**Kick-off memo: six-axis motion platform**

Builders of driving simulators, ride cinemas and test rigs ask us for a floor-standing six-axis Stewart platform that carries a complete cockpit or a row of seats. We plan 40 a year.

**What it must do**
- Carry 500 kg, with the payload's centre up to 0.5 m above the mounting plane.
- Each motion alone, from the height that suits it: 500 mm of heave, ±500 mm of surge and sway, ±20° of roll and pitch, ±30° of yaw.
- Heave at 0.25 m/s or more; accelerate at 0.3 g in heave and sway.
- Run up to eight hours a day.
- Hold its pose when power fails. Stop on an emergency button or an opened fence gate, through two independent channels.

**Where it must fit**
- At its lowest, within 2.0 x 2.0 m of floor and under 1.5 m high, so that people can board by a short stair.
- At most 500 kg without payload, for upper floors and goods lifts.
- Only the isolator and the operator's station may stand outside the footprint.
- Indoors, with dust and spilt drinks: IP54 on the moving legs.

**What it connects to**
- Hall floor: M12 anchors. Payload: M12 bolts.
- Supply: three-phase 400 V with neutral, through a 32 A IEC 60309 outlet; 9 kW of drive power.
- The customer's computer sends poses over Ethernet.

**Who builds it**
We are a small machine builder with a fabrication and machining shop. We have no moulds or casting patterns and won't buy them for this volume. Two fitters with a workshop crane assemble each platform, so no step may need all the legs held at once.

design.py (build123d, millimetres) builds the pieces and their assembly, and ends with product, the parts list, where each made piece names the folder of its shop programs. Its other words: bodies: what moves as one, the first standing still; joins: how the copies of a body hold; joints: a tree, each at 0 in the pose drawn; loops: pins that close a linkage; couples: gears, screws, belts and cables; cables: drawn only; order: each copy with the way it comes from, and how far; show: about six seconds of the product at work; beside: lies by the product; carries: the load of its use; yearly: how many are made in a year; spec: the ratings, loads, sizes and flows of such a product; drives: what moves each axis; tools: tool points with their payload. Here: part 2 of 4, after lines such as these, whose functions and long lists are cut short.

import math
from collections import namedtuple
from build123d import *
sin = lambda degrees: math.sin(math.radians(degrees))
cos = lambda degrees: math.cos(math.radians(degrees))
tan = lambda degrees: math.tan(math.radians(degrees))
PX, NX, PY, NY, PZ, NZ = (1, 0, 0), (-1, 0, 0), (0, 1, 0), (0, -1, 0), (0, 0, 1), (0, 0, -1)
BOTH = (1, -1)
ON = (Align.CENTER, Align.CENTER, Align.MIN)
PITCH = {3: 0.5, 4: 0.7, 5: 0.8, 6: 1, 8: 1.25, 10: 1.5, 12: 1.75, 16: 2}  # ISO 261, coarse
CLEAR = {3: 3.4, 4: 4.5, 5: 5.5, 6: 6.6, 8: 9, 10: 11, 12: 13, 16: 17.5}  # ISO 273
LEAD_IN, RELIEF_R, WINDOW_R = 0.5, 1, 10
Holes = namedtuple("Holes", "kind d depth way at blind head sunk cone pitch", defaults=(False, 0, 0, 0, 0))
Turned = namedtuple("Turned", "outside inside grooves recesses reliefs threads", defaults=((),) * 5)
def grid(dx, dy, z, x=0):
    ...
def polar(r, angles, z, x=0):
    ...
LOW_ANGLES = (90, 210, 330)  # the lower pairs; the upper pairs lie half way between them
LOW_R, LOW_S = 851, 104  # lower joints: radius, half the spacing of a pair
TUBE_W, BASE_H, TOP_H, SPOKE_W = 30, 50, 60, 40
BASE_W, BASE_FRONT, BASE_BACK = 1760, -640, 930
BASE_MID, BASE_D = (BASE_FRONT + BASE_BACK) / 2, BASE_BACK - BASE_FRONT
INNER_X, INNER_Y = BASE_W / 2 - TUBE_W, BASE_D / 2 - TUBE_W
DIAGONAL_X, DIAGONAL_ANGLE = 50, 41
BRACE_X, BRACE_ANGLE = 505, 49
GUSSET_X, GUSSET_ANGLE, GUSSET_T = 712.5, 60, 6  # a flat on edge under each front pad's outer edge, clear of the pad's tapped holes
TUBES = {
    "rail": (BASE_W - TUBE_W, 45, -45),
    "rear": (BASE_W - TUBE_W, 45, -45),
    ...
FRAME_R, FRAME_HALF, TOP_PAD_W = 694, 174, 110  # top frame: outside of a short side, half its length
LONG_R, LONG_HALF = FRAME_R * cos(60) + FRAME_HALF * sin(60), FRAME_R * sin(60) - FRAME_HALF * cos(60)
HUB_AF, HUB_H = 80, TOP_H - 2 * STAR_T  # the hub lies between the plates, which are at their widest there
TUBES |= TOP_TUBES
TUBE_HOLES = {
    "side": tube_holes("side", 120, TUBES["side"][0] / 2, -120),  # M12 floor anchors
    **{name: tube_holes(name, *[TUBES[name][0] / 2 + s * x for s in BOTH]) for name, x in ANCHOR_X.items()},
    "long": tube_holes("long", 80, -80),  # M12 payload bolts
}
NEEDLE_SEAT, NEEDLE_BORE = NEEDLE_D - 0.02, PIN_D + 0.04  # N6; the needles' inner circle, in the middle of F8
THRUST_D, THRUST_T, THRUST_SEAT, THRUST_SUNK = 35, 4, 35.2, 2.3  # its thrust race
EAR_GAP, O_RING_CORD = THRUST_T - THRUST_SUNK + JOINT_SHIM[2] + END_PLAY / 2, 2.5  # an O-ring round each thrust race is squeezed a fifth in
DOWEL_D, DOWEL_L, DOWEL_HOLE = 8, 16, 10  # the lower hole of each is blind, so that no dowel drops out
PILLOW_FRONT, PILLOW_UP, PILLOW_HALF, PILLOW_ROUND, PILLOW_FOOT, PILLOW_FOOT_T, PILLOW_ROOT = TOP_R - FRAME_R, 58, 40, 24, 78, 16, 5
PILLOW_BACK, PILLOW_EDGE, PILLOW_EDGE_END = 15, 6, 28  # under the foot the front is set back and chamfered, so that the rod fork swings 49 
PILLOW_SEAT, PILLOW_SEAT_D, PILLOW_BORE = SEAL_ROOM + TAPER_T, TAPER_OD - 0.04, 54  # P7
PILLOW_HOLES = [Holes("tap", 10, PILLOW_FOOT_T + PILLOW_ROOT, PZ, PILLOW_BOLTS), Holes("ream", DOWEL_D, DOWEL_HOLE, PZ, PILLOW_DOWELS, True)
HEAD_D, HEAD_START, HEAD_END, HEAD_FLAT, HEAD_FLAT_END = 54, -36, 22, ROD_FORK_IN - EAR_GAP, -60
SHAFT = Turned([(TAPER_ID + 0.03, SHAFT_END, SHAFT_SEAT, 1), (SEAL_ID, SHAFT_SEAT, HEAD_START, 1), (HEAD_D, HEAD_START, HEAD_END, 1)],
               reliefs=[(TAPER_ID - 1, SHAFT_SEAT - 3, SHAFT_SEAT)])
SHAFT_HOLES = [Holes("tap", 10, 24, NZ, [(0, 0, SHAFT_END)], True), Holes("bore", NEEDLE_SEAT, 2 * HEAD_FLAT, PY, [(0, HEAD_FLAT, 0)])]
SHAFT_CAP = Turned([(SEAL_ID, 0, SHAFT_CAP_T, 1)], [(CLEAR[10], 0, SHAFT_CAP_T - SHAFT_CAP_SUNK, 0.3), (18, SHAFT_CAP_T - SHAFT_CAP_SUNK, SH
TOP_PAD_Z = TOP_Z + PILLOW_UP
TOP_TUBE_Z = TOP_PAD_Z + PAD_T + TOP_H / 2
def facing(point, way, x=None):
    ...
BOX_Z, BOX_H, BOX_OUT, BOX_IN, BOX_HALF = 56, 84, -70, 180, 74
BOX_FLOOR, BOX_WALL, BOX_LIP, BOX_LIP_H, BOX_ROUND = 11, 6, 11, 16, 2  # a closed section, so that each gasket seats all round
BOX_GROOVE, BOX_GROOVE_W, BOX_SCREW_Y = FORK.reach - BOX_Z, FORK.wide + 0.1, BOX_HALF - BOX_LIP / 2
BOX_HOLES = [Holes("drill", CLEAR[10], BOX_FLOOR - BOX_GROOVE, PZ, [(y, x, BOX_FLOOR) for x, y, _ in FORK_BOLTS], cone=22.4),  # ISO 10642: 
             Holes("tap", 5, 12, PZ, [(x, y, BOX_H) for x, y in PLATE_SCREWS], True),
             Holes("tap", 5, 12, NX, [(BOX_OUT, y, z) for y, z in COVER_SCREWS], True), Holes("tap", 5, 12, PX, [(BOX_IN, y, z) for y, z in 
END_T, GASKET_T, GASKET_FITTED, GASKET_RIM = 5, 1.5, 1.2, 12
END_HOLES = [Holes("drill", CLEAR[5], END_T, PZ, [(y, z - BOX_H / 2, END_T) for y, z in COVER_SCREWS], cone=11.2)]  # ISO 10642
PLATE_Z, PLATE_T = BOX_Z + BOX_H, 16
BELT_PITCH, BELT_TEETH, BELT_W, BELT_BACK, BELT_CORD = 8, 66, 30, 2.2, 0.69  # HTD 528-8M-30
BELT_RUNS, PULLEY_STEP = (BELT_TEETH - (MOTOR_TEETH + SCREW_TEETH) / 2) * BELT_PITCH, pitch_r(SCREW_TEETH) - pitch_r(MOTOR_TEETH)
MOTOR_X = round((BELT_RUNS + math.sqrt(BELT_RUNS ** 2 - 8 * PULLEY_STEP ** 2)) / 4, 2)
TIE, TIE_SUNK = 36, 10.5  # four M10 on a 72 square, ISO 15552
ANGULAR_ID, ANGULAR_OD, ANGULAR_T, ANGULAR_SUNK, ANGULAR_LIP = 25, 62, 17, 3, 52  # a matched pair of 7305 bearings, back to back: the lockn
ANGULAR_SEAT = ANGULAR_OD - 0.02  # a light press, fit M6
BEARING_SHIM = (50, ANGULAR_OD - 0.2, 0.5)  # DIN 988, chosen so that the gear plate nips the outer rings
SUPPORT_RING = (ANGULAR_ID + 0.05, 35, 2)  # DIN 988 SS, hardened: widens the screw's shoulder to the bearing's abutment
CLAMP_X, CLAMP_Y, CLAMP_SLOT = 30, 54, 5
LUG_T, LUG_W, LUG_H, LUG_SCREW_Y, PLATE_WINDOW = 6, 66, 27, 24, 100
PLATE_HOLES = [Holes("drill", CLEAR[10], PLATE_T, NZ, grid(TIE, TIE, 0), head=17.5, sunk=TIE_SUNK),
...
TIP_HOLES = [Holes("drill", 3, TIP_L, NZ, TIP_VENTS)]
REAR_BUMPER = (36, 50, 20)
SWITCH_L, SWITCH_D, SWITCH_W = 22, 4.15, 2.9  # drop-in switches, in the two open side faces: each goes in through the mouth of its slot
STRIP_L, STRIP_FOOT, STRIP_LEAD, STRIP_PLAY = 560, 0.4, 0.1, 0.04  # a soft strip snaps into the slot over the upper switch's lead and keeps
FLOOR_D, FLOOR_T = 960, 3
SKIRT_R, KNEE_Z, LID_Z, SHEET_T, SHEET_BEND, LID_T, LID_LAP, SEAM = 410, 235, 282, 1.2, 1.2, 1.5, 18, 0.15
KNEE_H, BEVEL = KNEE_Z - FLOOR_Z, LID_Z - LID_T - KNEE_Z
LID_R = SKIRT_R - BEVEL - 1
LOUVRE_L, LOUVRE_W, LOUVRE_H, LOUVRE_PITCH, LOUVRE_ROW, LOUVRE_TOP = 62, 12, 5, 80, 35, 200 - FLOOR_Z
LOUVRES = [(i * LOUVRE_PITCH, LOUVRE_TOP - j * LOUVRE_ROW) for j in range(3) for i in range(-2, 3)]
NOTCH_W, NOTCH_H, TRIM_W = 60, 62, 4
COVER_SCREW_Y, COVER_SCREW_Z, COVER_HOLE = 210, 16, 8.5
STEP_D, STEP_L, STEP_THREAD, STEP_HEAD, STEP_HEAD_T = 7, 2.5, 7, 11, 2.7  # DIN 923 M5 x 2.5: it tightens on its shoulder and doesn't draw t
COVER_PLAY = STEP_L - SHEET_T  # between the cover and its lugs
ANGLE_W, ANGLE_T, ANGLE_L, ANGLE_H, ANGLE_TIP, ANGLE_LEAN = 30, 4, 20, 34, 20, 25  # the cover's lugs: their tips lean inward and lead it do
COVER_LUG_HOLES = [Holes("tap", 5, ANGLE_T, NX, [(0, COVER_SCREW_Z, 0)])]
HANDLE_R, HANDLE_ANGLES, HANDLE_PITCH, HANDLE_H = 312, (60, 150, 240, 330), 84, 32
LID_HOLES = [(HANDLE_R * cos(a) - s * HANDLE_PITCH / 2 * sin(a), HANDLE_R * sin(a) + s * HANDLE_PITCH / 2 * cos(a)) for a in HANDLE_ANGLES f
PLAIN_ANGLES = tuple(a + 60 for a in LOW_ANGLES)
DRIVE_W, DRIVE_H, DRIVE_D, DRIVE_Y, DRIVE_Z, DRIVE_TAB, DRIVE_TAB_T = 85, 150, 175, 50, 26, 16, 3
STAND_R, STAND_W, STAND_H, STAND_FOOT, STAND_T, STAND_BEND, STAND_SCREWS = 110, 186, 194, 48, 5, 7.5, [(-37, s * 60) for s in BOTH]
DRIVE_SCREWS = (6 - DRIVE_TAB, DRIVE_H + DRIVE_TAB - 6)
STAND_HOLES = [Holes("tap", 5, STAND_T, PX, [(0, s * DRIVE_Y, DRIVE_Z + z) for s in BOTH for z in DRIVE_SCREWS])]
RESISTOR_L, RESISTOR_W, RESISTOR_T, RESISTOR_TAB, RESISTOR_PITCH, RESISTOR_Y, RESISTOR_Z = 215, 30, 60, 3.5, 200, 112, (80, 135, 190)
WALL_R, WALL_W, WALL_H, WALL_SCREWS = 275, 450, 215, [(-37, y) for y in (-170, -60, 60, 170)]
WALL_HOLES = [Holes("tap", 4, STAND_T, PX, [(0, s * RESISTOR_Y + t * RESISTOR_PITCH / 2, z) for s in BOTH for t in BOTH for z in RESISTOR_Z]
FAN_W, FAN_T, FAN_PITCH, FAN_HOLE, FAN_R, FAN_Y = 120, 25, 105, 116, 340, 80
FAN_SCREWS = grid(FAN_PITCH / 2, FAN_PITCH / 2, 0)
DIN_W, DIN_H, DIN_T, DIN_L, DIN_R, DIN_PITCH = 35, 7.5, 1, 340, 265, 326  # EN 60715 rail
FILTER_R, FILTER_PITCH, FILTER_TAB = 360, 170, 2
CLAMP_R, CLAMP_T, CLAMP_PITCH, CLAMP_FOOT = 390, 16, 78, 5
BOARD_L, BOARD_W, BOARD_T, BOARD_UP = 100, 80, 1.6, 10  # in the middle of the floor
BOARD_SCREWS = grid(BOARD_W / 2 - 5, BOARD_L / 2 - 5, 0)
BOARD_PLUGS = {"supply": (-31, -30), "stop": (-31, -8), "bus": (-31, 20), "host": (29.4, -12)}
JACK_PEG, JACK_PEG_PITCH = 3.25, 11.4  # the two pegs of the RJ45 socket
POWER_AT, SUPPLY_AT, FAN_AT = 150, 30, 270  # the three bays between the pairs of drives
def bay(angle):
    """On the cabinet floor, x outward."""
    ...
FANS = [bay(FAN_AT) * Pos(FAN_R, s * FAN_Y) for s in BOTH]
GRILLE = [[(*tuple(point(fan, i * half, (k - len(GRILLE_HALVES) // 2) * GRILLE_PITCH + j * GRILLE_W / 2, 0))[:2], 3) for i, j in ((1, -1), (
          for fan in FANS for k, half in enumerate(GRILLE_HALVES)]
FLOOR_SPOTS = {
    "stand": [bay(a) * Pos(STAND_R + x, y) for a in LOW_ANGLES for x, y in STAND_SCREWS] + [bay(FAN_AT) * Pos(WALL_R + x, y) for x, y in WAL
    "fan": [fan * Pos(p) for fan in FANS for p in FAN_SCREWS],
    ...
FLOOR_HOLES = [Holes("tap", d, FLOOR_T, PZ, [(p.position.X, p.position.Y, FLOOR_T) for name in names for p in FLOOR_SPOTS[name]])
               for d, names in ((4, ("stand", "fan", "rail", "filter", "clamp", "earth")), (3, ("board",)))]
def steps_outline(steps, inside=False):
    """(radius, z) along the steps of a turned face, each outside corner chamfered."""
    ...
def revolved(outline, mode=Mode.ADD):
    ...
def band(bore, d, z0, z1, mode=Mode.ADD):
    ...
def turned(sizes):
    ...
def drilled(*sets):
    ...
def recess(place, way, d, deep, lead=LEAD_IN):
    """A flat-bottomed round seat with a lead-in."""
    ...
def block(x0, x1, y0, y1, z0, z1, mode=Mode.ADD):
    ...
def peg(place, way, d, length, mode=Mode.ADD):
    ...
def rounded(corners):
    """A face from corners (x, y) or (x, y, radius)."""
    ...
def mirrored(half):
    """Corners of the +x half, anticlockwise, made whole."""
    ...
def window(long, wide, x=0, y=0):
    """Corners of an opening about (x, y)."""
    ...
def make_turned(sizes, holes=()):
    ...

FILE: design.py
def make_swivel_shaft():
    with BuildPart() as shaft:
        turned(SHAFT)
        for s in BOTH:
            block(-HEAD_D, HEAD_D, s * HEAD_FLAT, s * HEAD_D, HEAD_FLAT_END, HEAD_END, Mode.SUBTRACT)
            recess((0, s * HEAD_FLAT, 0), (0, s, 0), THRUST_SEAT, THRUST_SUNK, 0.3)
            recess((0, s * (HEAD_FLAT - THRUST_SUNK), 0), (0, s, 0), NEEDLE_SEAT, 1)
        drilled(*SHAFT_HOLES)
    return shaft.part


def make_shaft_cap():
    return make_turned(SHAFT_CAP)


PILLOW_BELLY = mirrored([(PILLOW_HALF, -PILLOW_HALF, PILLOW_ROUND), (PILLOW_HALF, PILLOW_EDGE_END)])
PILLOW_HEAD = mirrored([(PILLOW_HALF, PILLOW_EDGE_END), (PILLOW_HALF, PILLOW_UP - PILLOW_FOOT_T, PILLOW_ROOT), (PILLOW_FOOT, PILLOW_UP - PILLOW_FOOT_T), (PILLOW_FOOT, PILLOW_UP)])


def make_pillow_block():
    with BuildPart(mode=Mode.PRIVATE) as belly:
        extrude(Plane.YZ.offset(-PILLOW_BACK) * rounded(PILLOW_BELLY), PILLOW_BACK - TOP_PAD_W)
        chamfer(belly.faces().sort_by(Axis.X)[-1].edges().sort_by(Axis.Z)[:-1], PILLOW_EDGE)
    with BuildPart() as pillow:
        extrude(Plane.YZ * rounded(PILLOW_HEAD), -TOP_PAD_W)
        block(-PILLOW_BACK, 0, -PILLOW_FOOT, PILLOW_FOOT, 0, PILLOW_UP - PILLOW_FOOT_T, Mode.SUBTRACT)
        with Locations(*[facing((-PILLOW_BACK, s * (PILLOW_HALF + 1), PILLOW_EDGE_END), NX) for s in BOTH]):  # the chamfer runs out round
            Cone(PILLOW_EDGE + 1, 0, PILLOW_EDGE + 1, align=ON, mode=Mode.SUBTRACT)
        add(belly.part)
        peg((0, 0, 0), NX, PILLOW_BORE, TOP_PAD_W, Mode.SUBTRACT)
        recess((-PILLOW_BACK, 0, 0), PX, PILLOW_SEAT_D, PILLOW_SEAT, 1)
        recess((-TOP_PAD_W, 0, 0), NX, PILLOW_SEAT_D, PILLOW_SEAT, 1)
        drilled(*PILLOW_HOLES)
    return pillow.part


# ---------------------------------------------------------------- pieces: belt housing
WALL_Y, LIP_Y = BOX_HALF - BOX_WALL, BOX_HALF - BOX_LIP
BOX_OUTLINE = mirrored([(BOX_HALF, 0, BOX_ROUND), (BOX_HALF, BOX_H, BOX_ROUND)])
BOX_HOLLOW = mirrored([(LIP_Y, BOX_FLOOR, 2), (LIP_Y, BOX_LIP_H, 1), (WALL_Y, BOX_LIP_H + BOX_WALL, 3),
                       (WALL_Y, BOX_H - BOX_LIP_H - BOX_WALL, 3), (LIP_Y, BOX_H - BOX_LIP_H, 1), (LIP_Y, BOX_H - BOX_WALL, 2)])
BOX_WINDOW = window(226, 2 * LIP_Y - 4, 57)  # passes the pulleys and the motor plate's screws
END_OUTLINE = mirrored([(BOX_HALF, -BOX_H / 2, BOX_ROUND), (BOX_HALF, BOX_H / 2, BOX_ROUND)])
GASKET_WINDOW = mirrored([(BOX_HALF - GASKET_RIM, GASKET_RIM - BOX_H / 2, 3), (BOX_HALF - GASKET_RIM, BOX_H / 2 - GASKET_RIM, 3)])
PLATE_OUTLINE = [(BOX_IN, -BOX_HALF, BOX_ROUND), (BOX_IN, BOX_HALF, BOX_ROUND), (BOX_OUT, BOX_HALF, BOX_ROUND), (BOX_OUT, -BOX_HALF, BOX_ROUND)]
SLED_OUTLINE = [(x, s * SLED_W / 2, SLED_CORNER) for x, s in ((SLED_FRONT, -1), (SLED_FRONT, 1), (-SLED_BACK, 1), (-SLED_BACK, -1))]
LUG_OUTLINE = mirrored([(LUG_W / 2, 0, 3), (LUG_W / 2, LUG_H, 6)])


def make_belt_box():
    with BuildPart() as box:
        with BuildSketch(Plane.YZ.offset(BOX_OUT)):
            add(rounded(BOX_OUTLINE))
            add(rounded(BOX_HOLLOW), mode=Mode.SUBTRACT)
        extrude(amount=BOX_IN - BOX_OUT)
        extrude(Plane.XY.offset(BOX_H) * rounded(BOX_WINDOW), -BOX_WALL, mode=Mode.SUBTRACT)
        block(-BOX_GROOVE_W / 2, BOX_GROOVE_W / 2, -BOX_HALF, BOX_HALF, 0, BOX_GROOVE, Mode.SUBTRACT)
        drilled(*BOX_HOLES)
    return box.part


def make_end_cover():
    with BuildPart() as cover:
        extrude(rounded(END_OUTLINE), END_T)
        drilled(*END_HOLES)
    return cover.part


def make_end_gasket():
    with BuildPart() as gasket:
        with BuildSketch():
            add(rounded(END_OUTLINE))
            add(rounded(GASKET_WINDOW), mode=Mode.SUBTRACT)
            with Locations(*[p[:2] for p in END_HOLES[0].at]):
                Circle(CLEAR[5] / 2, mode=Mode.SUBTRACT)
        extrude(amount=GASKET_T)
    return gasket.part


def make_gear_plate():
    with BuildPart() as plate:
        with BuildSketch():
            add(rounded(PLATE_OUTLINE))
            Circle(ANGULAR_LIP / 2, mode=Mode.SUBTRACT)
            with Locations((MOTOR_X, 0)):
                SlotCenterToCenter(CLAMP_SLOT, PLATE_WINDOW, mode=Mode.SUBTRACT)
            with Locations(*grid(CLAMP_X, CLAMP_Y, 0, MOTOR_X)):
                SlotCenterToCenter(CLAMP_SLOT, CLEAR[6], mode=Mode.SUBTRACT)
        extrude(amount=PLATE_T)
        recess((0, 0, PLATE_T), PZ, ANGULAR_OD, ANGULAR_SUNK + BEARING_SHIM[2])
        drilled(*PLATE_HOLES)
    return plate.part


def make_motor_plate():
    with BuildPart() as plate:
        extrude(rounded(SLED_OUTLINE), SLED_T)
        revolved(steps_outline([(CUP_D, CUP_Z, SLED_T, LEAD_IN)]) + [(0, SLED_T), (0, CUP_Z)])
        band(0, SLED_HOLE, CUP_Z, SLED_T, Mode.SUBTRACT)
        recess((0, 0, SLED_T), PZ, WELL_D, WELL_DEEP)
        recess((0, 0, WELL_Z), PZ, GEAR_PILOT, GEAR_PILOT_L + 0.5)
        drilled(*SLED_HOLES)
    return plate.part


def make_tension_lug():
    with BuildPart() as lug:
        with BuildSketch():
            add(rounded(LUG_OUTLINE))
            with Locations(*LUG_HOLES):
                Circle(CLEAR[5] / 2, mode=Mode.SUBTRACT)
        extrude(amount=LUG_T)
    return lug.part


def make_pulley_flange():
    with BuildPart() as flange:
        band(CLEAR[FLANGE_BOLT], FLANGE_D, 0, FLANGE_T)
    return flange.part


# ---------------------------------------------------------------- pieces: cylinder
SQUARE = mirrored([(BARREL_W / 2, -BARREL_W / 2, BARREL_CORNER), (BARREL_W / 2, BARREL_W / 2, BARREL_CORNER)])


def barrel_section():
    with BuildSketch(mode=Mode.PRIVATE) as section:
        add(rounded(SQUARE))
        Circle(BORE / 2, mode=Mode.SUBTRACT)
        Rectangle(RAIL_X + RAIL_T, RAIL_SEAT, align=(Align.MIN, Align.CENTER), mode=Mode.SUBTRACT)
        with Locations(*grid(TIE, TIE, 0)):
            Circle((10 - PITCH[10]) / 2, mode=Mode.SUBTRACT)
        with PolarLocations(0, 4):
            with Locations(*[(SLOT_X, s * SLOT_Y) for s in BOTH]):
                Circle(SLOT_D / 2, mode=Mode.SUBTRACT)
                Rectangle(SLOT_D, SLOT_MOUTH, align=(Align.MIN, Align.CENTER), mode=Mode.SUBTRACT)
            with Locations(*[(BARREL_W / 2, s * LINE_Y) for s in BOTH]):
                Rectangle(2 * LINE_DEEP, LINE_W, mode=Mode.SUBTRACT)
    return section.face()


def make_barrel():
    with BuildPart() as barrel:
        extrude(barrel_section(), BARREL_L)
        drilled(*BARREL_HOLES)
    return barrel.part


def make_key_rail():
    with BuildPart() as rail:
        block(0, RAIL_T, -RAIL_W / 2, RAIL_W / 2, 0, RAIL_L)
        drilled(*RAIL_HOLES)
    return rail.part


def make_bearing_housing():
    top = HOUSING_L + HOUSING_SPIGOT
    with BuildPart() as housing:
        extrude(rounded(SQUARE), HOUSING_L)
        revolved([(0, HOUSING_L), (SPIGOT / 2, HOUSING_L), (SPIGOT / 2, top - 1), (SPIGOT / 2 - 1, top), (0, top)])
        band(0, HOUSING_HOLE, 0, top, Mode.SUBTRACT)
        band(0, ANGULAR_LIP, 0, HOUSING_SEAT + HOUSING_RELIEF, Mode.SUBTRACT)
        recess((0, 0, 0), NZ, ANGULAR_SEAT, HOUSING_SEAT, 1)
        recess((0, 0, top), PZ, REAR_BUMPER[1], BUMPER_SUNK)
        drilled(*HOUSING_HOLES)
    return housing.part


def make_front_cap():
    with BuildPart() as cap:
        extrude(rounded(SQUARE), CAP_L)
        revolved([(0, 0), (SPIGOT / 2, 0), (SPIGOT / 2, 1 - CAP_SPIGOT), (SPIGOT / 2 - 1, -CAP_SPIGOT), (NOSE_D / 2, -CAP_SPIGOT), (NOSE_D / 2, -NOSE_L), (0, -NOSE_L)])
        band(0, ROD_D + 1, -NOSE_L, CAP_L, Mode.SUBTRACT)
        recess((0, 0, -NOSE_L), NZ, BUSH_D, BUSH_L, 1)
        recess((0, 0, CAP_L), PZ, WIPER_D, WIPER_T)
        drilled(*CAP_HOLES)
    return cap.part


def make_rod():
    return make_turned(ROD)


def make_rod_end():
    with BuildPart() as end:
        turned(ROD_END)
        for s in BOTH:
            block(-ROD_D, ROD_D, s * END_AF / 2, s * ROD_D, END_L - END_FLAT_H, END_L, Mode.SUBTRACT)
    return end.part


def make_swivel_stud():
    with BuildPart() as stud:
        turned(STUD)
        root = COLLAR_T - COLLAR_FLAT_H
        for s in BOTH:
            flat = [(s * COLLAR_AF / 2, root, RELIEF_R), (s * COLLAR_D, root), (s * COLLAR_D, COLLAR_T), (s * COLLAR_AF / 2, COLLAR_T)]
            extrude(Plane.YZ * rounded(flat), COLLAR_D, both=True, mode=Mode.SUBTRACT)
        drilled(*STUD_HOLES)
    return stud.part


def shoe_outline(grip=0):
    return mirrored([((SHOE_W + grip) / 2, s * (SHOE_L + grip) / 2, SHOE_CORNER + grip / 2) for s in (-1, 1)])


def make_piston():
    with BuildPart() as piston:
        turned(PISTON)
        block(CHANNEL_X, PISTON_D, -CHANNEL_W / 2, CHANNEL_W / 2, 0, PISTON_L, Mode.SUBTRACT)
        extrude(Plane.YZ.offset(SHOE_X) * Pos(0, SHOE_Z) * rounded(shoe_outline()), PISTON_D, mode=Mode.SUBTRACT)
        drilled(*PISTON_HOLES)
    return piston.part


def shoe_flank():
    """Corners of the slot's +x side, flared at both ends."""
    half, (flare, run) = (RAIL_W + SHOE_PLAY) / 2, SHOE_LEAD
    return [(half + flare, -SHOE_L / 2 - 1), (half, run - SHOE_L / 2), (half, SHOE_L / 2 - run), (half + flare, SHOE_L / 2 + 1)]


def make_key_shoe():
    with BuildPart() as shoe:
        extrude(rounded(shoe_outline(SHOE_GRIP)), SHOE_T)
        extrude(Plane.XY.offset(SHOE_FLOOR) * rounded(mirrored(shoe_flank())), SHOE_T, mode=Mode.SUBTRACT)
        with BuildSketch(Plane.XY.offset(SHOE_FLOOR - FEED_DEEP)):
            SlotCenterToCenter(2 * FEED_PITCH, FEED_W, rotation=90)
            with GridLocations(0, FEED_PITCH, 1, 3):
                SlotOverall(FEED_ACROSS, FEED_W)
        extrude(amount=SHOE_T, mode=Mode.SUBTRACT)
        band(0, FEED_D, 0, SHOE_FLOOR, Mode.SUBTRACT)
    return shoe.part


def make_tip_bush():
    return make_turned(TIP_BUSH, TIP_HOLES)

# ---------------------------------------------------------------- pieces: cabinet
def make_cabinet_floor():
    with BuildPart() as floor:
        with BuildSketch():
            Circle(FLOOR_D / 2)
            add([rounded(slot) for slot in GRILLE], mode=Mode.SUBTRACT)
        extrude(amount=FLOOR_T)
        drilled(*FLOOR_HOLES)
    return floor.part


def make_cover_lug():
    """Its foot lies along x and its upright along y."""
    t, lean = ANGLE_T, ANGLE_LEAN
    tip = (ANGLE_TIP * sin(lean), ANGLE_H + ANGLE_TIP * cos(lean))
    section = [(0, 0, 2 * t), (ANGLE_W, 0), (ANGLE_W, t), (t, t, t), (t, ANGLE_H - t * tan(lean / 2), t), (tip[0] + t * cos(lean), tip[1] - t * sin(lean)), tip, (0, ANGLE_H, 2 * t)]
    with BuildPart() as lug:
        extrude(rounded(section), ANGLE_L / 2, both=True)
        drilled(*COVER_LUG_HOLES)
    return lug.part


SET_BACK = SHEET_T * tan(22.5)
# A cover panel stands on z = 0 with its outside at x = 0. Corners of its inner face: foot, knee, shoulder, end of the lap.
PANEL_INSIDE = [(-SHEET_T, 0), (-SHEET_T, KNEE_H - SET_BACK), (-BEVEL - SET_BACK, KNEE_H + BEVEL - SHEET_T), (-BEVEL - LID_LAP, KNEE_H + BEVEL - SHEET_T)]
PANEL_HALF = [(SKIRT_R + x) * tan(30) - SEAM for x, _ in PANEL_INSIDE]


def make_panel(notched):
    foot, knee, shoulder, end = PANEL_INSIDE
    outer = SHEET_BEND + SHEET_T
    section = rounded([(0, 0), (0, KNEE_H, outer), (-BEVEL, KNEE_H + BEVEL, outer), (end[0], KNEE_H + BEVEL), end, (*shoulder, SHEET_BEND), (*knee, SHEET_BEND), foot])
    with BuildPart() as hood:
        with BuildSketch(Plane.XY.offset(-LOUVRE_W / 2)) as mouth:
            Polygon((0, -LOUVRE_L / 2), (LOUVRE_H, LOUVRE_H - LOUVRE_L / 2), (LOUVRE_H, LOUVRE_L / 2 - LOUVRE_H), (0, LOUVRE_L / 2), align=None)
        extrude(mouth.sketch, LOUVRE_W, dir=PZ)
        split(bisect_by=Plane((0, 0, LOUVRE_W / 2), z_dir=(LOUVRE_W, 0, LOUVRE_H)), keep=Keep.BOTTOM)
    with BuildPart() as panel:
        extrude(Plane.XZ * section, PANEL_HALF[0], both=True)
        for k in (1, 2):  # the mitres of bevel and lap, cut square to the sheet
            (x0, z0), (x1, z1) = PANEL_INSIDE[k:k + 2]
            for s in BOTH:
                edge = Vector(x1 - x0, s * (PANEL_HALF[k + 1] - PANEL_HALF[k]), z1 - z0)
                with Locations(facing((x0, s * PANEL_HALF[k], z0), (z1 - z0, 0, x0 - x1), edge) * Pos((1 - k) * BEVEL, 0)):
                    Box(3 * BEVEL, BEVEL, 4 * SHEET_T, align=(Align.MIN, Align.MAX if s > 0 else Align.MIN, Align.CENTER), mode=Mode.SUBTRACT)
        with Locations(*[(0, y, z) for y, z in LOUVRES]):
            add(hood.part)
        with Locations(*[(-SHEET_T, y, z) for y, z in LOUVRES]):
            add(hood.part, mode=Mode.SUBTRACT)
        with BuildSketch(Plane.YZ):
            if notched:
                SlotOverall(2 * NOTCH_H, NOTCH_W, rotation=90)
            else:
                with Locations(*[(s * COVER_SCREW_Y, COVER_SCREW_Z) for s in BOTH]):
                    Circle(COVER_HOLE / 2)
        extrude(amount=-SHEET_T, mode=Mode.SUBTRACT)
    return panel.part


def make_plain_panel():
    return make_panel(False)


def make_notched_panel():
    return make_panel(True)


LID_OUTLINE = [(*p[:2], 2) for p in polar(LID_R / cos(30), range(0, 360, 60), 0)]


def make_lid():
    with BuildPart() as lid:
        with BuildSketch():
            add(rounded(LID_OUTLINE))
            with Locations(*LID_HOLES):
                Circle(CLEAR[6] / 2, mode=Mode.SUBTRACT)
            Circle(CLEAR[4] / 2, mode=Mode.SUBTRACT)  # earth screw
        extrude(amount=LID_T)
    return lid.part


def make_upright(wide, high, screws, holes):
    """An upright at x = 0 with its foot turned toward -x."""
    t, r = STAND_T, STAND_BEND
    with BuildPart() as stand:
        extrude(Plane.XZ * rounded([(0, 0, r + t), (0, high), (-t, high), (-t, t, r), (-STAND_FOOT, t), (-STAND_FOOT, 0)]), wide / 2, both=True)
        drilled(Holes("drill", CLEAR[4], t, NZ, [(x, y, 0) for x, y in screws]), *holes)
    return stand.part


def make_drive_bracket():
    return make_upright(STAND_W, STAND_H, STAND_SCREWS, STAND_HOLES)


def make_resistor_wall():
    return make_upright(WALL_W, WALL_H, WALL_SCREWS, WALL_HOLES)


def make_controller_board():
    with BuildPart() as board:
        with BuildSketch():
            Rectangle(BOARD_W, BOARD_L)
            with Locations(*BOARD_SCREWS):
                Circle(1.6, mode=Mode.SUBTRACT)
            with Locations(BOARD_PLUGS["host"]), GridLocations(0, JACK_PEG_PITCH, 1, 2):
                Circle(JACK_PEG / 2, mode=Mode.SUBTRACT)
        extrude(amount=BOARD_T)
    return board.part


# ---------------------------------------------------------------- bought: fasteners, bearings, seals
SOCKET_HEAD = {3: (5.5, 2.5), 4: (7, 3), 5: (8.5, 4), 6: (10, 5), 8: (13, 6), 10: (16, 8), 12: (18, 10)}
BUTTON_HEAD = {4: (7.6, 2.2, 2.5), 5: (9.5, 2.75, 3), 6: (10.5, 3.3, 4), 8: (14, 4.4, 5)}
HEX_HEAD = {8: (13, 5.3)}


def hexagon(af, high):
    with BuildSketch() as outline:
        RegularPolygon(af / 2, 6, major_radius=False)
    extrude(outline.sketch, high)


def make_screw(kind, d, length):
    """ISO 4762, ISO 7380, ISO 10642, ISO 4026 or ISO 4017; "flange" is a socket screw with a captive washer."""
    r, (head, key) = d / 2, SOCKET_HEAD[d]
    tip = [(0, -length), (r, -length)]
    if kind == "ISO4017":
        with BuildPart() as bolt:
            hexagon(*HEX_HEAD[d])
            band(0, d, -length, 0)
        return bolt.part
    if kind == "ISO7380":
        head, top, key = BUTTON_HEAD[d]
        outline = [(r, 0), (head / 2, 0), (head / 2, 0.15 * top), (0.42 * head, 0.55 * top), (0.24 * head, top)]
    elif kind == "ISO10642":
        top, key, outline = 0, 0.62 * d, [(r, -0.62 * d), (1.12 * d, 0)]
    elif kind == "ISO4026":
        top, key, outline = 0, r, [(r, 0)]
    else:
        washer = [(d + 0.5, 0), (d + 0.5, 1.6), (head / 2, 1.6)] if kind == "flange" else [(head / 2, 0)]
        top = d + washer[-1][1]
        outline = [(r, 0), *washer, (head / 2, top - 0.1 * d), (head / 2 - 0.1 * d, top)]
    with BuildPart() as screw:
        revolved([*tip, *outline, (0, top)])
        with BuildSketch(Plane.XY.offset(top)):
            RegularPolygon(key / 2, 6, major_radius=False)
        extrude(amount=-0.4 * d, mode=Mode.SUBTRACT)
    return screw.part


def make_shoulder_screw():
    with BuildPart() as screw:
        turned(Turned([(5, -STEP_L - STEP_THREAD, -STEP_L, 0), (STEP_D, -STEP_L, 0, 0), (STEP_HEAD, 0, STEP_HEAD_T, 0.5)]))
        block(-STEP_HEAD, STEP_HEAD, -0.6, 0.6, STEP_HEAD_T / 2, STEP_HEAD_T, Mode.SUBTRACT)
    return screw.part


def make_ring(bore, d, high, edge=0):
    return make_turned(Turned([(d, 0, high, edge)], [(bore, 0, high, edge)]))


def make_split_ring(groove, d, high, gap):
    """Lies in a groove of the piston, and is open at the key."""
    with BuildPart() as ring:
        band(groove + RING_PLAY, d, 0, high)
        block(0, d, -gap / 2, gap / 2, 0, high, Mode.SUBTRACT)
    return ring.part


def make_dowel():
    return make_turned(Turned([(DOWEL_D, 0, DOWEL_L, 0.8)]))


def make_locknut(thread, d, high):
    with BuildPart() as nut:
        turned(Turned([(d, 0, high, 0.8)], [(thread, 0, high, 0.3)]))
        with PolarLocations(d / 2, 4):
            Box(4, 5, high, align=ON, mode=Mode.SUBTRACT)
    return nut.part


def make_breather():
    with BuildPart() as breather:
        hexagon(12, 3)
        band(0, 10, -7, 0)
        revolved([(0, 3), (5.5, 3), (4, 10), (0, 10)])
    return breather.part


def make_o_ring():
    with BuildPart() as ring:
        Torus((THRUST_D + O_RING_CORD) / 2, O_RING_CORD / 2)
    return ring.part


def make_nipple():
    with BuildPart() as nipple:
        hexagon(7, 3)
        band(0, 6, -6, 0)
        revolved([(0, 3), (2.5, 3), (0, 0.5)], Mode.SUBTRACT)
    return nipple.part


def make_angled_nipple():
    with BuildPart() as nipple:
        block(-4.5, 4.5, -4.5, 4.5, 0, 11)
        band(0, 8, -6, 0)
        peg((4.5, 0, 6.5), PX, 7, 7)
        with Locations(facing((11.5, 0, 6.5), NX)):
            Cone(2.5, 0.5, 2, align=ON, mode=Mode.SUBTRACT)
    return nipple.part


def make_limit_switch():
    """About the axis of its slot, whose mouth is toward +x; its clamp screw jacks it against the slot's lips."""
    with BuildPart() as switch:
        with BuildSketch():
            Circle(SWITCH_D / 2)
            Rectangle(SWITCH_D, SWITCH_W, mode=Mode.INTERSECT)
            Rectangle(BARREL_W / 2 - SLOT_X, SWITCH_W, align=(Align.MIN, Align.CENTER))
        extrude(amount=SWITCH_L)
        peg((BARREL_W / 2 - SLOT_X, 0, SWITCH_L - 4), NX, 1.5, 1, Mode.SUBTRACT)
    return switch.part


def make_slot_cover():
    """About the axis of its slot, whose mouth is toward +x; its two barbs lead in at 45 degrees and catch behind the slot's lips."""
    tip = SLOT_MOUTH / 2 - STRIP_LEAD
    with BuildPart() as strip:
        with BuildSketch():
            Circle((SLOT_D - STRIP_PLAY) / 2)
            Rectangle(BARREL_W / 2 - SLOT_X, SLOT_MOUTH - STRIP_PLAY, align=(Align.MIN, Align.CENTER))
            Polygon((STRIP_FOOT, tip), (STRIP_FOOT, -tip), (STRIP_FOOT + SLOT_D, -tip - SLOT_D), (STRIP_FOOT + SLOT_D, tip + SLOT_D), align=None, mode=Mode.INTERSECT)
            Circle((SWITCH_CABLE + STRIP_PLAY) / 2, mode=Mode.SUBTRACT)
        extrude(amount=STRIP_L)
    return strip.part


def make_cable_clip():
    with BuildPart() as clip:
        with BuildSketch(Plane.XZ):
            with Locations((-CLIP_W / 2, 0)):
                Rectangle(CLIP_REACH + CLIP_W / 2, CLIP_T, align=(Align.MIN, Align.MIN))
            with Locations((CLIP_REACH, CLIP_D / 2 + CLIP_T)):
                Circle(CLIP_D / 2 + CLIP_T)
                Circle(CLIP_D / 2, mode=Mode.SUBTRACT)
        extrude(amount=CLIP_W / 2, both=True)
        band(0, CLEAR[5], 0, CLIP_T, Mode.SUBTRACT)
    return clip.part


def make_key():
    with BuildPart() as key:
        with BuildSketch(Plane.YZ):
            SlotOverall(KEY_L, KEY_W, rotation=90)
        extrude(amount=KEY_W)
    return key.part


def pulley_journal(hub, z):
    """The keyed and tapped end that carries a pulley, on a piece whose origin is z up the leg."""
    peg((0, 0, PULLEY_Z - z), PZ, FLANGE_BOLT, END_TAP, Mode.SUBTRACT)
    with BuildSketch(Plane.YZ.offset(hub.d / 2 - KEY_SUNK)) as keyway:
        with Locations((0, (PULLEY_Z + hub.end) / 2 - z)):
            SlotOverall(KEY_L, KEY_W - 0.03, rotation=90)  # P9
    extrude(keyway.sketch, KEY_W, mode=Mode.SUBTRACT)


# ---------------------------------------------------------------- bought: ball screw, reducer, motor, belt
SCREW_Z = ANGULAR_Z + 2 * ANGULAR_T + SUPPORT_RING[2]
JOURNAL_FIT = JOURNAL_D - 0.02


def make_ball_screw():
    with BuildPart() as screw:
        steps = [(JOURNAL_FIT, PULLEY_Z, SHOULDER_Z), (ANGULAR_ID + 0.01, SHOULDER_Z, SCREW_Z), (SCREW_D, SCREW_Z, TIP_Z), (JOURNAL_FIT, TIP_Z, TIP_Z + TIP_L)]
        turned(Turned([(d, z0 - SCREW_Z, z1 - SCREW_Z, 0.5) for d, z0, z1 in steps]))
        pulley_journal(SCREW_HUB, SCREW_Z)
        peg((0, 0, steps[-1][2] - SCREW_Z), NZ, 6, END_TAP, Mode.SUBTRACT)
    return screw.part


def make_ball_nut():
    with BuildPart() as nut:
        turned(Turned([(NUT_FLANGE, -NUT_FLANGE_T, 0, 0.5), (NUT_D - 0.04, 0, NUT_L, 1)], [(SCREW_D + 1, -NUT_FLANGE_T, NUT_L, 0.5)]))
        for s in BOTH:
            block(s * NUT_AF / 2, s * NUT_FLANGE, -NUT_FLANGE, NUT_FLANGE, -NUT_FLANGE_T, 0, Mode.SUBTRACT)
        drilled(Holes("drill", CLEAR[8], NUT_FLANGE_T, PZ, NUT_SCREWS))
    return nut.part


def octagon(wide, corner):
    return rounded(mirrored([(wide / 2 - corner, -wide / 2), (wide / 2, corner - wide / 2), (wide / 2, wide / 2 - corner), (wide / 2 - corner, wide / 2)]))


def make_reducer_case():
    with BuildPart() as case:
        turned(Turned([(GEAR_D, 0, 34, LEAD_IN)]))
        revolved([(0, -GEAR_PILOT_L), (GEAR_PILOT / 2 - 0.52, -GEAR_PILOT_L), (GEAR_PILOT / 2 - 0.02, 0.5 - GEAR_PILOT_L), (GEAR_PILOT / 2 - 0.02, 0), (0, 0)])
        revolved([(0, 34), (42, 34), (42, 52), (GEAR_D / 2, 52), (GEAR_D / 2, 88), (44, 88), (44, GEAR_L - 32), (56, GEAR_L - 20), (0, GEAR_L - 20)])
        extrude(Plane.XY.offset(GEAR_L - 20) * octagon(MOTOR_W, 10), 20)
        for d, z0, z1 in ((30.1, -GEAR_PILOT_L, 30), (68, 30, 64), (44, 64, GEAR_L), (52, GEAR_L - 26, GEAR_L), (MOTOR_PILOT, GEAR_L - 6, GEAR_L)):
            band(0, d, z0, z1, Mode.SUBTRACT)
        peg(HUB_SCREW, PY, HUB_ACCESS, MOTOR_W, Mode.SUBTRACT)
        drilled(Holes("tap", 6, 14, NZ, GEAR_SCREWS), Holes("tap", 8, 16, PZ, [(x, y, GEAR_L) for x, y, _ in MOTOR_SCREWS]))
    return case.part


def make_reducer_output():
    with BuildPart() as output:
        turned(Turned([(GEAR_SHAFT - 0.02, -GEAR_REACH, MOTOR_HUB.end - GEAR_Z, 0.5), (30, MOTOR_HUB.end - GEAR_Z, 30.1, 0.5), (66, 30.1, 63.9, 0.5)]))
        band(0, 20, 40, 64, Mode.SUBTRACT)
        pulley_journal(MOTOR_HUB, GEAR_Z)
    return output.part


def make_reducer_input():
    with BuildPart() as sun:
        turned(Turned([(19.9, 40.1, 64.1, 0.5), (43.9, 64.1, GEAR_L - 8, 0.5)]))
        band(0, MOTOR_SHAFT, GEAR_L - MOTOR_SHAFT_L - 1, GEAR_L, Mode.SUBTRACT)
        block(0, MOTOR_SHAFT + 1, -HUB_SLIT / 2, HUB_SLIT / 2, GEAR_L - 30, GEAR_L, Mode.SUBTRACT)
        for way, d, length in ((PY, 9.5, 15), (NY, CLEAR[5], HUB_SCREW[1]), (NY, 5, 25)):
            peg(HUB_SCREW, way, d, length, Mode.SUBTRACT)
    return sun.part


def make_reducer_plug():
    return make_turned(Turned([(HUB_ACCESS + 0.08, -6, 0, 0.5), (HUB_ACCESS + 3, 0, 1.2, 0.4)]))


def motor_section(wide):
    near, far = MOTOR_NOTCH, wide / 2
    return rounded(mirrored([(near, -far, 3), (near, -near, 9), (far, -near, 3), (far, near, 3), (near, near, 9), (near, far, 3)]))


def plug_place(plug):
    """The shoulder of a socket, z along its plug."""
    return facing((MOTOR_BODY / 2 + SOCKET_UP, 0, plug.z), (0, sin(plug.turn), -cos(plug.turn)), PX) * Pos(0, 0, SOCKET_OUT)


def make_motor_case():
    top = MOTOR_L + MOTOR_CAP_L
    with BuildPart() as case:
        extrude(octagon(MOTOR_W, 10), MOTOR_FLANGE_T)
        band(0, MOTOR_PILOT - 0.04, -5, 0)
        extrude(motor_section(MOTOR_BODY - 4), MOTOR_L)
        for z0, z1 in ((MOTOR_FLANGE_T, 30), (31.5, 141), (142.5, 188), (189.5, MOTOR_L)):  # front shield, stator, brake, rear shield
            extrude(Plane.XY.offset(z0) * motor_section(MOTOR_BODY), z1 - z0)
        revolved([(0, MOTOR_L), (MOTOR_CAP_D / 2 + 2, MOTOR_L), (MOTOR_CAP_D / 2, top - 3), (MOTOR_CAP_D / 2 - 3, top), (15, top), (15, top - 1), (0, top - 1)])
        for x, y, z in polar(MOTOR_CAP_D / 2 - 1, (45, 135, 225, 315), MOTOR_L):
            peg((x, y, z), PZ, CAP_BOSS, CAP_BOSS_L)
            peg((x, y, top), NZ, CAP_BOSS - 4, MOTOR_CAP_L - CAP_BOSS_L, Mode.SUBTRACT)
            peg((x, y, z + CAP_BOSS_L), PZ, CAP_SCREW_HEAD, 4)
        for plug in (POWER_PLUG, ENCODER_PLUG):
            block(0, MOTOR_BODY / 2 + SOCKET_T, -SOCKET_BASE / 2, SOCKET_BASE / 2, plug.z - SOCKET_BASE / 2, plug.z + SOCKET_BASE / 2)
            peg((MOTOR_BODY / 2, 0, plug.z), PX, SOCKET_D, SOCKET_UP + SOCKET_D / 2)
            with Locations(plug_place(plug)):
                Cylinder(SOCKET_D / 2 - 1, SOCKET_OUT, align=(Align.CENTER, Align.CENTER, Align.MAX))
                Cylinder(SOCKET_THREAD / 2, SOCKET_L, align=ON)
        band(0, 30.1, -5, MOTOR_L - 6, Mode.SUBTRACT)
        band(0, 68, 34, 136, Mode.SUBTRACT)
        drilled(Holes("drill", CLEAR[8], MOTOR_FLANGE_T, NZ, MOTOR_SCREWS))
    return case.part


def make_motor_rotor():
    return make_turned(Turned([(MOTOR_SHAFT, -MOTOR_SHAFT_L, -5, 1), (30, -5, 34.1, 0.5), (66, 34.1, 135.9, 1), (30, 135.9, MOTOR_L - 8, 1)]))


def make_plug():
    """Coupling ring, shell and gland."""
    with BuildPart() as plug:
        turned(Turned([(22, 0, 18, 1), (19, 18, 42, 0), (21, 42, MOTOR_PLUG_L, 1)]))
        band(0, SOCKET_THREAD, 0, SOCKET_L, Mode.SUBTRACT)
    return plug.part


def make_pulley(hub):
    """Flanged at the top."""
    r, long = tip_r(hub), hub.end - PULLEY_Z
    root = r - GROOVE_DEEP + GROOVE_R
    flank = [(root - GROOVE_R * sin(GROOVE_FLARE) + t * cos(GROOVE_FLARE), GROOVE_R * cos(GROOVE_FLARE) + t * sin(GROOVE_FLARE)) for t in (0, GROOVE_DEEP)]
    with BuildSketch(mode=Mode.PRIVATE) as space:
        with BuildLine():
            Polyline(*flank, *[(x, -y) for x, y in flank[::-1]])
            ThreePointArc((flank[0][0], -flank[0][1]), (r - GROOVE_DEEP, 0), flank[0])
        make_face()
    with BuildPart() as pulley:
        with BuildSketch() as teeth:
            Circle(r)
            with PolarLocations(0, hub.teeth):
                add(space.sketch, mode=Mode.SUBTRACT)
            fillet([v for v in teeth.vertices() if math.hypot(v.X, v.Y) > r - 0.01], TOOTH_ROUND)
        extrude(amount=PULLEY_FACE)
        band(0, 2 * (r + PULLEY_RIM), PULLEY_FACE, PULLEY_FACE + PULLEY_RIM_T)
        band(0, PULLEY_HUB, PULLEY_FACE, long)
        revolved(steps_outline([(hub.d - 0.02, 0, long, LEAD_IN)], True) + [(0, long), (0, 0)], Mode.SUBTRACT)
        block(0, hub.d / 2 + KEYWAY_DEEP, -KEY_W / 2, KEY_W / 2, 0, long, Mode.SUBTRACT)
        band(TAPER_BUSH_D - 1, TAPER_BUSH_D, 0, 1, Mode.SUBTRACT)
        block(-TAPER_BUSH_D / 2, 0, -TAPER_SLIT / 2, TAPER_SLIT / 2, 0, TAPER_BUSH_L, Mode.SUBTRACT)
        for s in BOTH:
            peg((0, s * TAPER_BUSH_D / 2, 0), PZ, TAPER_SCREW_D, 4, Mode.SUBTRACT)
    return pulley.part


BELT_SLANT = math.degrees(math.asin(PULLEY_STEP / MOTOR_X))


def belt_loop(out):
    """What lies within the belt, out from the pulleys' tips."""
    big, small = tip_r(SCREW_HUB) + out, tip_r(MOTOR_HUB) + out
    leave = lambda x, r, s: (x + r * sin(BELT_SLANT), s * r * cos(BELT_SLANT))
    with BuildSketch(mode=Mode.PRIVATE) as loop:
        with BuildLine():
            ThreePointArc(leave(0, big, 1), (-big, 0), leave(0, big, -1))
            ThreePointArc(leave(MOTOR_X, small, -1), (MOTOR_X + small, 0), leave(MOTOR_X, small, 1))
            for s in BOTH:
                Line(leave(0, big, s), leave(MOTOR_X, small, s))
        make_face()
    return loop.sketch


def make_belt():
    with BuildPart() as belt:
        with BuildSketch():
            add(belt_loop(BELT_BACK))
            add(belt_loop(0), mode=Mode.SUBTRACT)
            with Locations(*[Rot(0, 0, -s * BELT_SLANT) * Pos(k * BELT_PITCH, s * (tip_r(SCREW_HUB) - 0.8)) for k in range(3, 13) for s in BOTH]):
                Circle(GROOVE_R - 0.1)
        extrude(amount=BELT_W)
    return belt.part


# ---------------------------------------------------------------- bought: cabinet
def make_handle():
    half = HANDLE_PITCH / 2
    with BuildPart() as handle:
        bow = [(half + 6, 0), (half + 3, HANDLE_H, 10), (-half - 3, HANDLE_H, 10), (-half - 6, 0), (6 - half, 0), (7 - half, HANDLE_H - 8, 5), (half - 7, HANDLE_H - 8, 5), (half - 6, 0)]
        extrude(Plane.YZ * rounded(bow), 6, both=True)
        for s in BOTH:
            peg((0, s * half, 0), PZ, 18, 12)
        drilled(Holes("tap", 6, 12, NZ, [(0, s * half, 0) for s in BOTH]))
    return handle.part


def arch(wide, high):
    return rounded(mirrored([(wide / 2, 0), (wide / 2, high, wide / 2 - 0.5)]))


def make_notch_trim():
    with BuildPart() as trim:
        extrude(Plane.YZ.offset(1.5) * arch(NOTCH_W + TRIM_W, NOTCH_H + TRIM_W / 2), -SHEET_T - 3)
        extrude(Plane.YZ * arch(NOTCH_W + 4 * TRIM_W, 2 * NOTCH_H), -SHEET_T, mode=Mode.SUBTRACT)
        with BuildSketch(Plane.YZ):
            SlotOverall(2 * NOTCH_H, NOTCH_W, rotation=90)
            split(bisect_by=Plane.XZ, keep=Keep.BOTTOM)
        extrude(amount=-SHEET_T)
        extrude(Plane.YZ * arch(NOTCH_W - TRIM_W, NOTCH_H - TRIM_W / 2), 5, both=True, mode=Mode.SUBTRACT)
    return trim.part


POWER_CABLE, ENCODER_CABLE, SWITCH_CABLE, MAINS_CABLE, CONTROL_CABLE, THIN_CABLE, WIRE = 10, 7, 2.5, 14, 7, 4, 2
# The seats of the cable clamp: diameter, y, z
CLAMP_SEATS = {**{("power", s): (POWER_CABLE, s * 18, 9) for s in BOTH}, **{("encoder", s): (ENCODER_CABLE, s * 19, 23) for s in BOTH},
               **{("switch", s, k): (SWITCH_CABLE, s * (16 - 6 * k), 34 + 4 * k) for s in BOTH for k in (0, 1)}, "mains": (MAINS_CABLE, 0, 11), "thin": (THIN_CABLE, 0, 28), "control": (CONTROL_CABLE, 0, 40)}


def make_cable_clamp():
    with BuildPart() as clamp:
        block(0, CLAMP_T, -NOTCH_W / 2 - 1, NOTCH_W / 2 + 1, 0, NOTCH_H + 2)  # closes the notch to fingers
        block(0, CLAMP_T, -CLAMP_PITCH / 2 - 7, CLAMP_PITCH / 2 + 7, 0, CLAMP_FOOT)
        for d, y, z in CLAMP_SEATS.values():
            peg((0, y, z), PX, d + 0.4, CLAMP_T, Mode.SUBTRACT)
        drilled(Holes("drill", CLEAR[4], CLAMP_FOOT, NZ, [(CLAMP_T / 2, s * CLAMP_PITCH / 2, 0) for s in BOTH]))
    return clamp.part


# A drive's plug-in terminals: y, z on its front, and x, y on its top
DRIVE_FRONT, DRIVE_PLUG = {"power": (0, 24), "encoder": (0, 62), "switch": (0, 96)}, 12
DRIVE_TOP, DRIVE_TOP_PLUG = {"resistor": (56, 0), "mains": (82, 0), "brake": (108, 0), "logic": (134, 0), "bus": (160, 0)}, 5


def make_servo_drive():
    with BuildPart() as drive:
        block(0, DRIVE_D, -DRIVE_W / 2, DRIVE_W / 2, 0, DRIVE_H)
        chamfer(drive.edges().filter_by(Axis.Z).group_by(Axis.X)[-1], 4)
        block(0, DRIVE_TAB_T, -30, 30, -DRIVE_TAB, DRIVE_H + DRIVE_TAB)
        for y in range(-32, 33, 8):  # heat sink
            block(8, 45, y - 2, y + 2, 0, DRIVE_H, Mode.SUBTRACT)
        block(DRIVE_D - 1, DRIVE_D, -24, 24, DRIVE_H - 30, DRIVE_H - 12, Mode.SUBTRACT)  # display
        for y, z in DRIVE_FRONT.values():
            block(DRIVE_D, DRIVE_D + DRIVE_PLUG, y - 18, y + 18, z - 9, z + 9)
        for x, y in DRIVE_TOP.values():
            block(x - 8, x + 8, y - 22, y + 22, DRIVE_H, DRIVE_H + DRIVE_TOP_PLUG)
        drilled(Holes("drill", CLEAR[5], DRIVE_TAB_T, NX, [(0, 0, z) for z in DRIVE_SCREWS]))
    return drive.part


def make_flanged_box(long, wide, high, pitch, tab):
    """A braking resistor or the mains filter."""
    with BuildPart() as box:
        block(-wide / 2, wide / 2, 14 - long / 2, long / 2 - 14, 0, high)
        chamfer(box.edges().filter_by(Axis.Y).group_by(Axis.Z)[-1], 3)
        block(-wide / 2, wide / 2, -long / 2, long / 2, 0, tab)
        drilled(Holes("drill", CLEAR[4], tab, NZ, [(0, s * pitch / 2, 0) for s in BOTH]))
    return box.part


def make_din_rail():
    with BuildPart() as rail:
        top, web = DIN_W / 2, DIN_W / 2 - 4
        half = [(web, 0), (web, DIN_H - DIN_T), (top, DIN_H - DIN_T), (top, DIN_H), (web - DIN_T, DIN_H), (web - DIN_T, DIN_T)]
        extrude(Plane.XZ * rounded(mirrored(half)), DIN_L / 2, both=True)
        drilled(Holes("drill", CLEAR[4], DIN_T, NZ, [(0, s * DIN_PITCH / 2, 0) for s in BOTH]))
    return rail.part


# Units on the rails: bay, place along the rail, width, length, height of the terminals, height of the face, how many side by side
Unit = namedtuple("Unit", "bay y wide long shoulder high count", defaults=(1,))
UNITS = {"Inlet terminals": Unit(POWER_AT, 133, 42, 70, 44, 50), "Breaker": Unit(POWER_AT, 75, 72, 84, 52, 76), "Contactor": Unit(POWER_AT, 15, 45, 78, 64, 94, 2),
         "Distribution block": Unit(POWER_AT, -100, 86, 90, 46, 52),
         "Control breaker": Unit(SUPPLY_AT, 122, 18, 84, 52, 76), "Power supply": Unit(SUPPLY_AT, 62, 86, 124, 120, 130),
         "Safety relay": Unit(SUPPLY_AT, -10, 45, 100, 84, 114), "Terminal block": Unit(SUPPLY_AT, -80, 60, 60, 44, 50), "Brake relay": Unit(SUPPLY_AT, -123, 22.5, 90, 66, 96, 2)}


def make_rail_unit(unit):
    with BuildPart() as case:
        half = [(unit.long / 2, 2), (unit.long / 2, unit.shoulder), (unit.long / 2 - 18, unit.shoulder), (unit.long / 2 - 18, unit.high, 2)]
        extrude(Plane.XZ * rounded(mirrored(half)), unit.wide / 2, both=True)
        block(-DIN_W / 2, DIN_W / 2, -unit.wide, unit.wide, DIN_H - DIN_T, DIN_H, Mode.SUBTRACT)
        block(0.7 - DIN_W / 2, DIN_W / 2 - 0.7, -unit.wide, unit.wide, 0, DIN_H, Mode.SUBTRACT)
    return case.part


def make_fan():
    with BuildPart() as fan:
        extrude(rounded(mirrored([(FAN_W / 2, -FAN_W / 2, 6), (FAN_W / 2, FAN_W / 2, 6)])), FAN_T)
        band(44, FAN_HOLE, 0, FAN_T, Mode.SUBTRACT)
        Box(FAN_W, 4, 3, align=ON)
        with PolarLocations(21, 7):
            with Locations(Pos(0, 0, 14) * Rot(35, 0, 0)):
                Box(35, 26, 1.5, align=(Align.MIN, Align.CENTER, Align.CENTER))
        drilled(Holes("drill", CLEAR[4], FAN_T, NZ, FAN_SCREWS))
    return fan.part


def make_spacer():
    with BuildPart() as spacer:
        hexagon(5.5, BOARD_UP)
        band(0, 3, -4, 0)
        band(0, 3, BOARD_UP - 7, BOARD_UP, Mode.SUBTRACT)
    return spacer.part


def make_earth_lug():
    with BuildPart() as lug:
        band(4.3, 10, 0, 1)
        block(3, 9, -2.5, 2.5, 0, 1)
        peg((8, 0, 3), PX, 6, 12)
    return lug.part


STOP_BOX, STOP_AT, BUTTON_X = (106, 68, 52), (-60, BASE_BACK + 110, 0), 22
MAIN_BOX, MAIN_AT, GLAND_L = (130, 90, 76), (120, BASE_BACK + 230, 0), 24


def make_stop_button():
    """The mushroom, and the reset button beside it."""
    wide, deep, high = STOP_BOX
    with BuildPart() as box:
        extrude(rounded(window(wide, deep, BUTTON_X)), high)
        revolved([(0, high), (14, high), (14, high + 14), (20, high + 14), (20, high + 21), (14, high + 26), (0, high + 27)])
        peg((2 * BUTTON_X + 4, 0, high), PZ, 28, 10)
        peg((2 * BUTTON_X + 4, 0, high + 10), NZ, 22, 2, Mode.SUBTRACT)
        peg((BUTTON_X - wide / 2, 0, 20), NX, 18, GLAND_L)
    return box.part


def make_main_switch():
    wide, deep, high = MAIN_BOX
    with BuildPart() as box:
        extrude(rounded(window(wide, deep)), high)
        band(0, 66, high, high + 12)
        block(-32, 32, -7, 7, high + 12, high + 32)
        peg((20, -7, high + 22), PY, 8, 14, Mode.SUBTRACT)  # for a padlock
        for s in BOTH:
            peg((s * wide / 2, 0, PLUG_D / 2), (s, 0, 0), 30, GLAND_L)
    return box.part


PLUG_L, PLUG_D, HOST_PLUG_AT = 130, 56, (-290, -585, 4)
GATE_SWITCH, GATE_AT = (88, 25, 14), (-385, -420, 0)


def make_gate_switch():
    long, wide, high = GATE_SWITCH
    with BuildPart() as switch:
        block(0, long, -wide / 2, wide / 2, 0, high)
        chamfer(switch.edges().filter_by(Axis.X).group_by(Axis.Z)[-1], 2)
        drilled(Holes("drill", CLEAR[4], high, PZ, [(x, 0, high) for x in (16, long - 10)]))
    return switch.part


def make_mains_plug():
    return make_turned(Turned([(28, 0, 22, 2), (48, 22, 80, 8), (PLUG_D, 80, 92, 2), (46, 92, PLUG_L, 1)]))


def make_host_plug():
    with BuildPart() as plug:
        block(0, 30, -6, 6, -4, 4)
        block(16, 30, -2, 2, 4, 6)
    return plug.part


# ---------------------------------------------------------------- where the copies stand
def tube_at(x, y, angle, z=BASE_H / 2):
    return Pos(x, y, z) * Rot(0, 0, angle)


def quarters(place):
    """The four corners of the base; a tube that is turned over serves as its own mirror image."""
    return [Pos(0, BASE_MID, BASE_H / 2) * turn * place for turn in (Rot(0, 0, 0), Rot(0, 180, 0), Rot(180, 0, 0), Rot(0, 0, 180))]


def top_tube(angle, r, name):
    return Rot(0, 0, angle) * tube_at(r - TUBE_W / 2, -TUBES[name][0] / 2, 90, TOP_TUBE_Z)


def facings(points, way, x=0, y=0, z=0):
    return [facing((p[0] + x, p[1] + y, p[2] + z), way) for p in points]


MID = Pos(0, BASE_MID)
LID = Pos(0, 0, LID_Z - LID_T)
STANDS = [bay(a) * Pos(STAND_R, 0) for a in LOW_ANGLES]
DRIVES = [stand * Pos(0, s * DRIVE_Y, DRIVE_Z) for stand in STANDS for s in (-1, 1)]
WALL = bay(FAN_AT) * Pos(WALL_R, 0)
RESISTOR_SPOTS = [(1, 0), (-1, 0), (-1, 1), (-1, 2), (1, 2), (1, 1)]  # side and row of each drive's resistor

RESISTORS = [WALL * facing((0, s * RESISTOR_Y, RESISTOR_Z[row]), PX, PZ) for s, row in RESISTOR_SPOTS]
BOARD = bay(FAN_AT) * Pos(0, 0, BOARD_UP)
FILTER, FILTER_SIZE = bay(POWER_AT) * Pos(FILTER_R, 0), (184, 56, 60)
UNIT_AT = {name: [bay(u.bay) * Pos(DIN_R, u.y - k * (u.wide + 1)) for k in range(u.count)] for name, u in UNITS.items()}
above = lambda spots, z: [p * Pos(0, 0, z) for p in spots]
RAILS = [MID * Rot(0, 0, a) * tube_at(-TUBES["rail"][0] / 2, -INNER_Y - TUBE_W / 2, 0) for a in (0, 180)]
SIDES = [MID * Rot(0, 0, a) * tube_at(INNER_X + TUBE_W / 2, -TUBES["side"][0] / 2, 90) for a in (0, 180)]
LONGS = [top_tube(a, LONG_R, "long") for a in LOW_ANGLES]
sleeves = lambda tubes, name: [tube * Pos(x, 0) for tube in tubes for x, _, _ in TUBE_HOLES[name][0].at]
# What stands once in the product: its places.
FIXED = {
    "Base rail": RAILS[:1],
    "Base rear rail": RAILS[1:],
    "Base side": SIDES,
    "Base sleeve": sleeves(SIDES, "side") + sleeves(RAILS[:1], "rail") + sleeves(RAILS[1:], "rear"),
    "Base spine": [MID * tube_at(0, -INNER_Y, 90)],
    "Base cross tube": [MID * Rot(0, 0, a) * tube_at(TUBE_W / 2, 0, 0) for a in (0, 180)],
    "Base diagonal": quarters(tube_at(DIAGONAL_X, -INNER_Y, DIAGONAL_ANGLE, 0)),
    "Base brace": quarters(tube_at(BRACE_X, -INNER_Y, BRACE_ANGLE, 0)),
    "Base gusset": quarters(tube_at(GUSSET_X, -INNER_Y, GUSSET_ANGLE, 0))[:2],  # the front two
    "Base pad": [Rot(0, 0, a) * Pos(LOW_R, 0, BASE_H) for a in LOW_ANGLES],
    "Cabinet floor": [Pos(0, 0, BASE_H)],
    "Cover lug": [bay(a) * Pos(SKIRT_R - SHEET_T - COVER_PLAY, s * COVER_SCREW_Y) * Rot(0, 0, 180) * Rot(90, 0, 0) for a in PLAIN_ANGLES for s in BOTH],
    "Top short tube": [top_tube(a, FRAME_R, "short") for a in PLAIN_ANGLES],
    "Top long tube": LONGS,
    "Top sleeve": sleeves(LONGS, "long"),
    "Top spoke": [Rot(0, 0, a) * Pos(HUB_AF / 2, 0, TOP_TUBE_Z) for a in PLAIN_ANGLES],
    "Top hub": [Pos(0, 0, TOP_TUBE_Z - HUB_H / 2)],
    "Top cover plate": [Pos(0, 0, TOP_TUBE_Z - TOP_H / 2), Pos(0, 0, TOP_TUBE_Z + HUB_H / 2)],
    "Top pad": [Rot(0, 0, a) * Pos(FRAME_R, 0, TOP_PAD_Z) for a in PLAIN_ANGLES],
    "Plain panel": [bay(a) * Pos(SKIRT_R, 0) for a in PLAIN_ANGLES],
    "Notched panel": [bay(a) * Pos(SKIRT_R, 0) for a in LOW_ANGLES],
    "Notch trim": [bay(a) * Pos(SKIRT_R, 0) for a in LOW_ANGLES],
    "Lid": [LID],
    "Handle": [Rot(0, 0, a) * Pos(HANDLE_R, 0, LID_Z) for a in HANDLE_ANGLES],
    "Handle screw": [LID * facing((x, y, 0), NZ) for x, y in LID_HOLES],
    "Lid earth screw": [Pos(0, 0, LID_Z)],
    "Lid earth nut": [LID * facing((0, 0, -1), NZ)],
    "Earth lug": [FLOOR_SPOTS["earth"][0] * Rot(0, 0, 180), LID * Rot(0, 0, POWER_AT) * Rot(180, 0, 0)],
    "Cover screw": [bay(a) * facing((SKIRT_R, s * COVER_SCREW_Y, COVER_SCREW_Z), PX) for a in PLAIN_ANGLES for s in BOTH],
    "Drive bracket": STANDS,
    "Servo drive": DRIVES,
    "Drive screw": [drive * facing((DRIVE_TAB_T, 0, z), PX) for drive in DRIVES for z in DRIVE_SCREWS],
    "Resistor wall": [WALL],
    "Braking resistor": RESISTORS,
    "Resistor screw": [r * Pos(0, s * RESISTOR_PITCH / 2, RESISTOR_TAB) for r in RESISTORS for s in BOTH],
    "Fan": FANS,
    "Fan screw": above(FLOOR_SPOTS["fan"], FAN_T),
    "DIN rail": [bay(a) * Pos(DIN_R, 0) for a in (POWER_AT, SUPPLY_AT)],
    **UNIT_AT,
    "Mains filter": [FILTER],
    "Cable clamp": [bay(a) * Pos(CLAMP_R, 0) for a in LOW_ANGLES],
    "Foot screw": [*above(FLOOR_SPOTS["stand"], STAND_T), *above(FLOOR_SPOTS["clamp"], CLAMP_FOOT)],
    "Floor screw": [*above(FLOOR_SPOTS["rail"], DIN_T), *above(FLOOR_SPOTS["filter"], FILTER_TAB), *above(FLOOR_SPOTS["earth"], 1)],
    "Board spacer": FLOOR_SPOTS["board"],
    "Controller board": [BOARD],
    "Board screw": above(FLOOR_SPOTS["board"], BOARD_UP + BOARD_T),
    "Stop button": [Pos(STOP_AT)],
    "Main switch": [Pos(MAIN_AT)],
    "Mains plug": [Pos(MAIN_AT) * facing((-MAIN_BOX[0] / 2 - GLAND_L - 100, 0, PLUG_D / 2), NX)],
    "Gate switch": [Pos(GATE_AT) * Rot(0, 0, -DIAGONAL_ANGLE)],
    "Host plug": [Pos(HOST_PLUG_AT)],
}

up = lambda z, x=0: Pos(x, 0, z)
down = lambda z, x=0: Pos(x, 0, z) * Rot(180, 0, 0)
ENDS = [facing((BOX_OUT, 0, BOX_Z + BOX_H / 2), NX, NY), facing((BOX_IN, 0, BOX_Z + BOX_H / 2), PX, PY)]
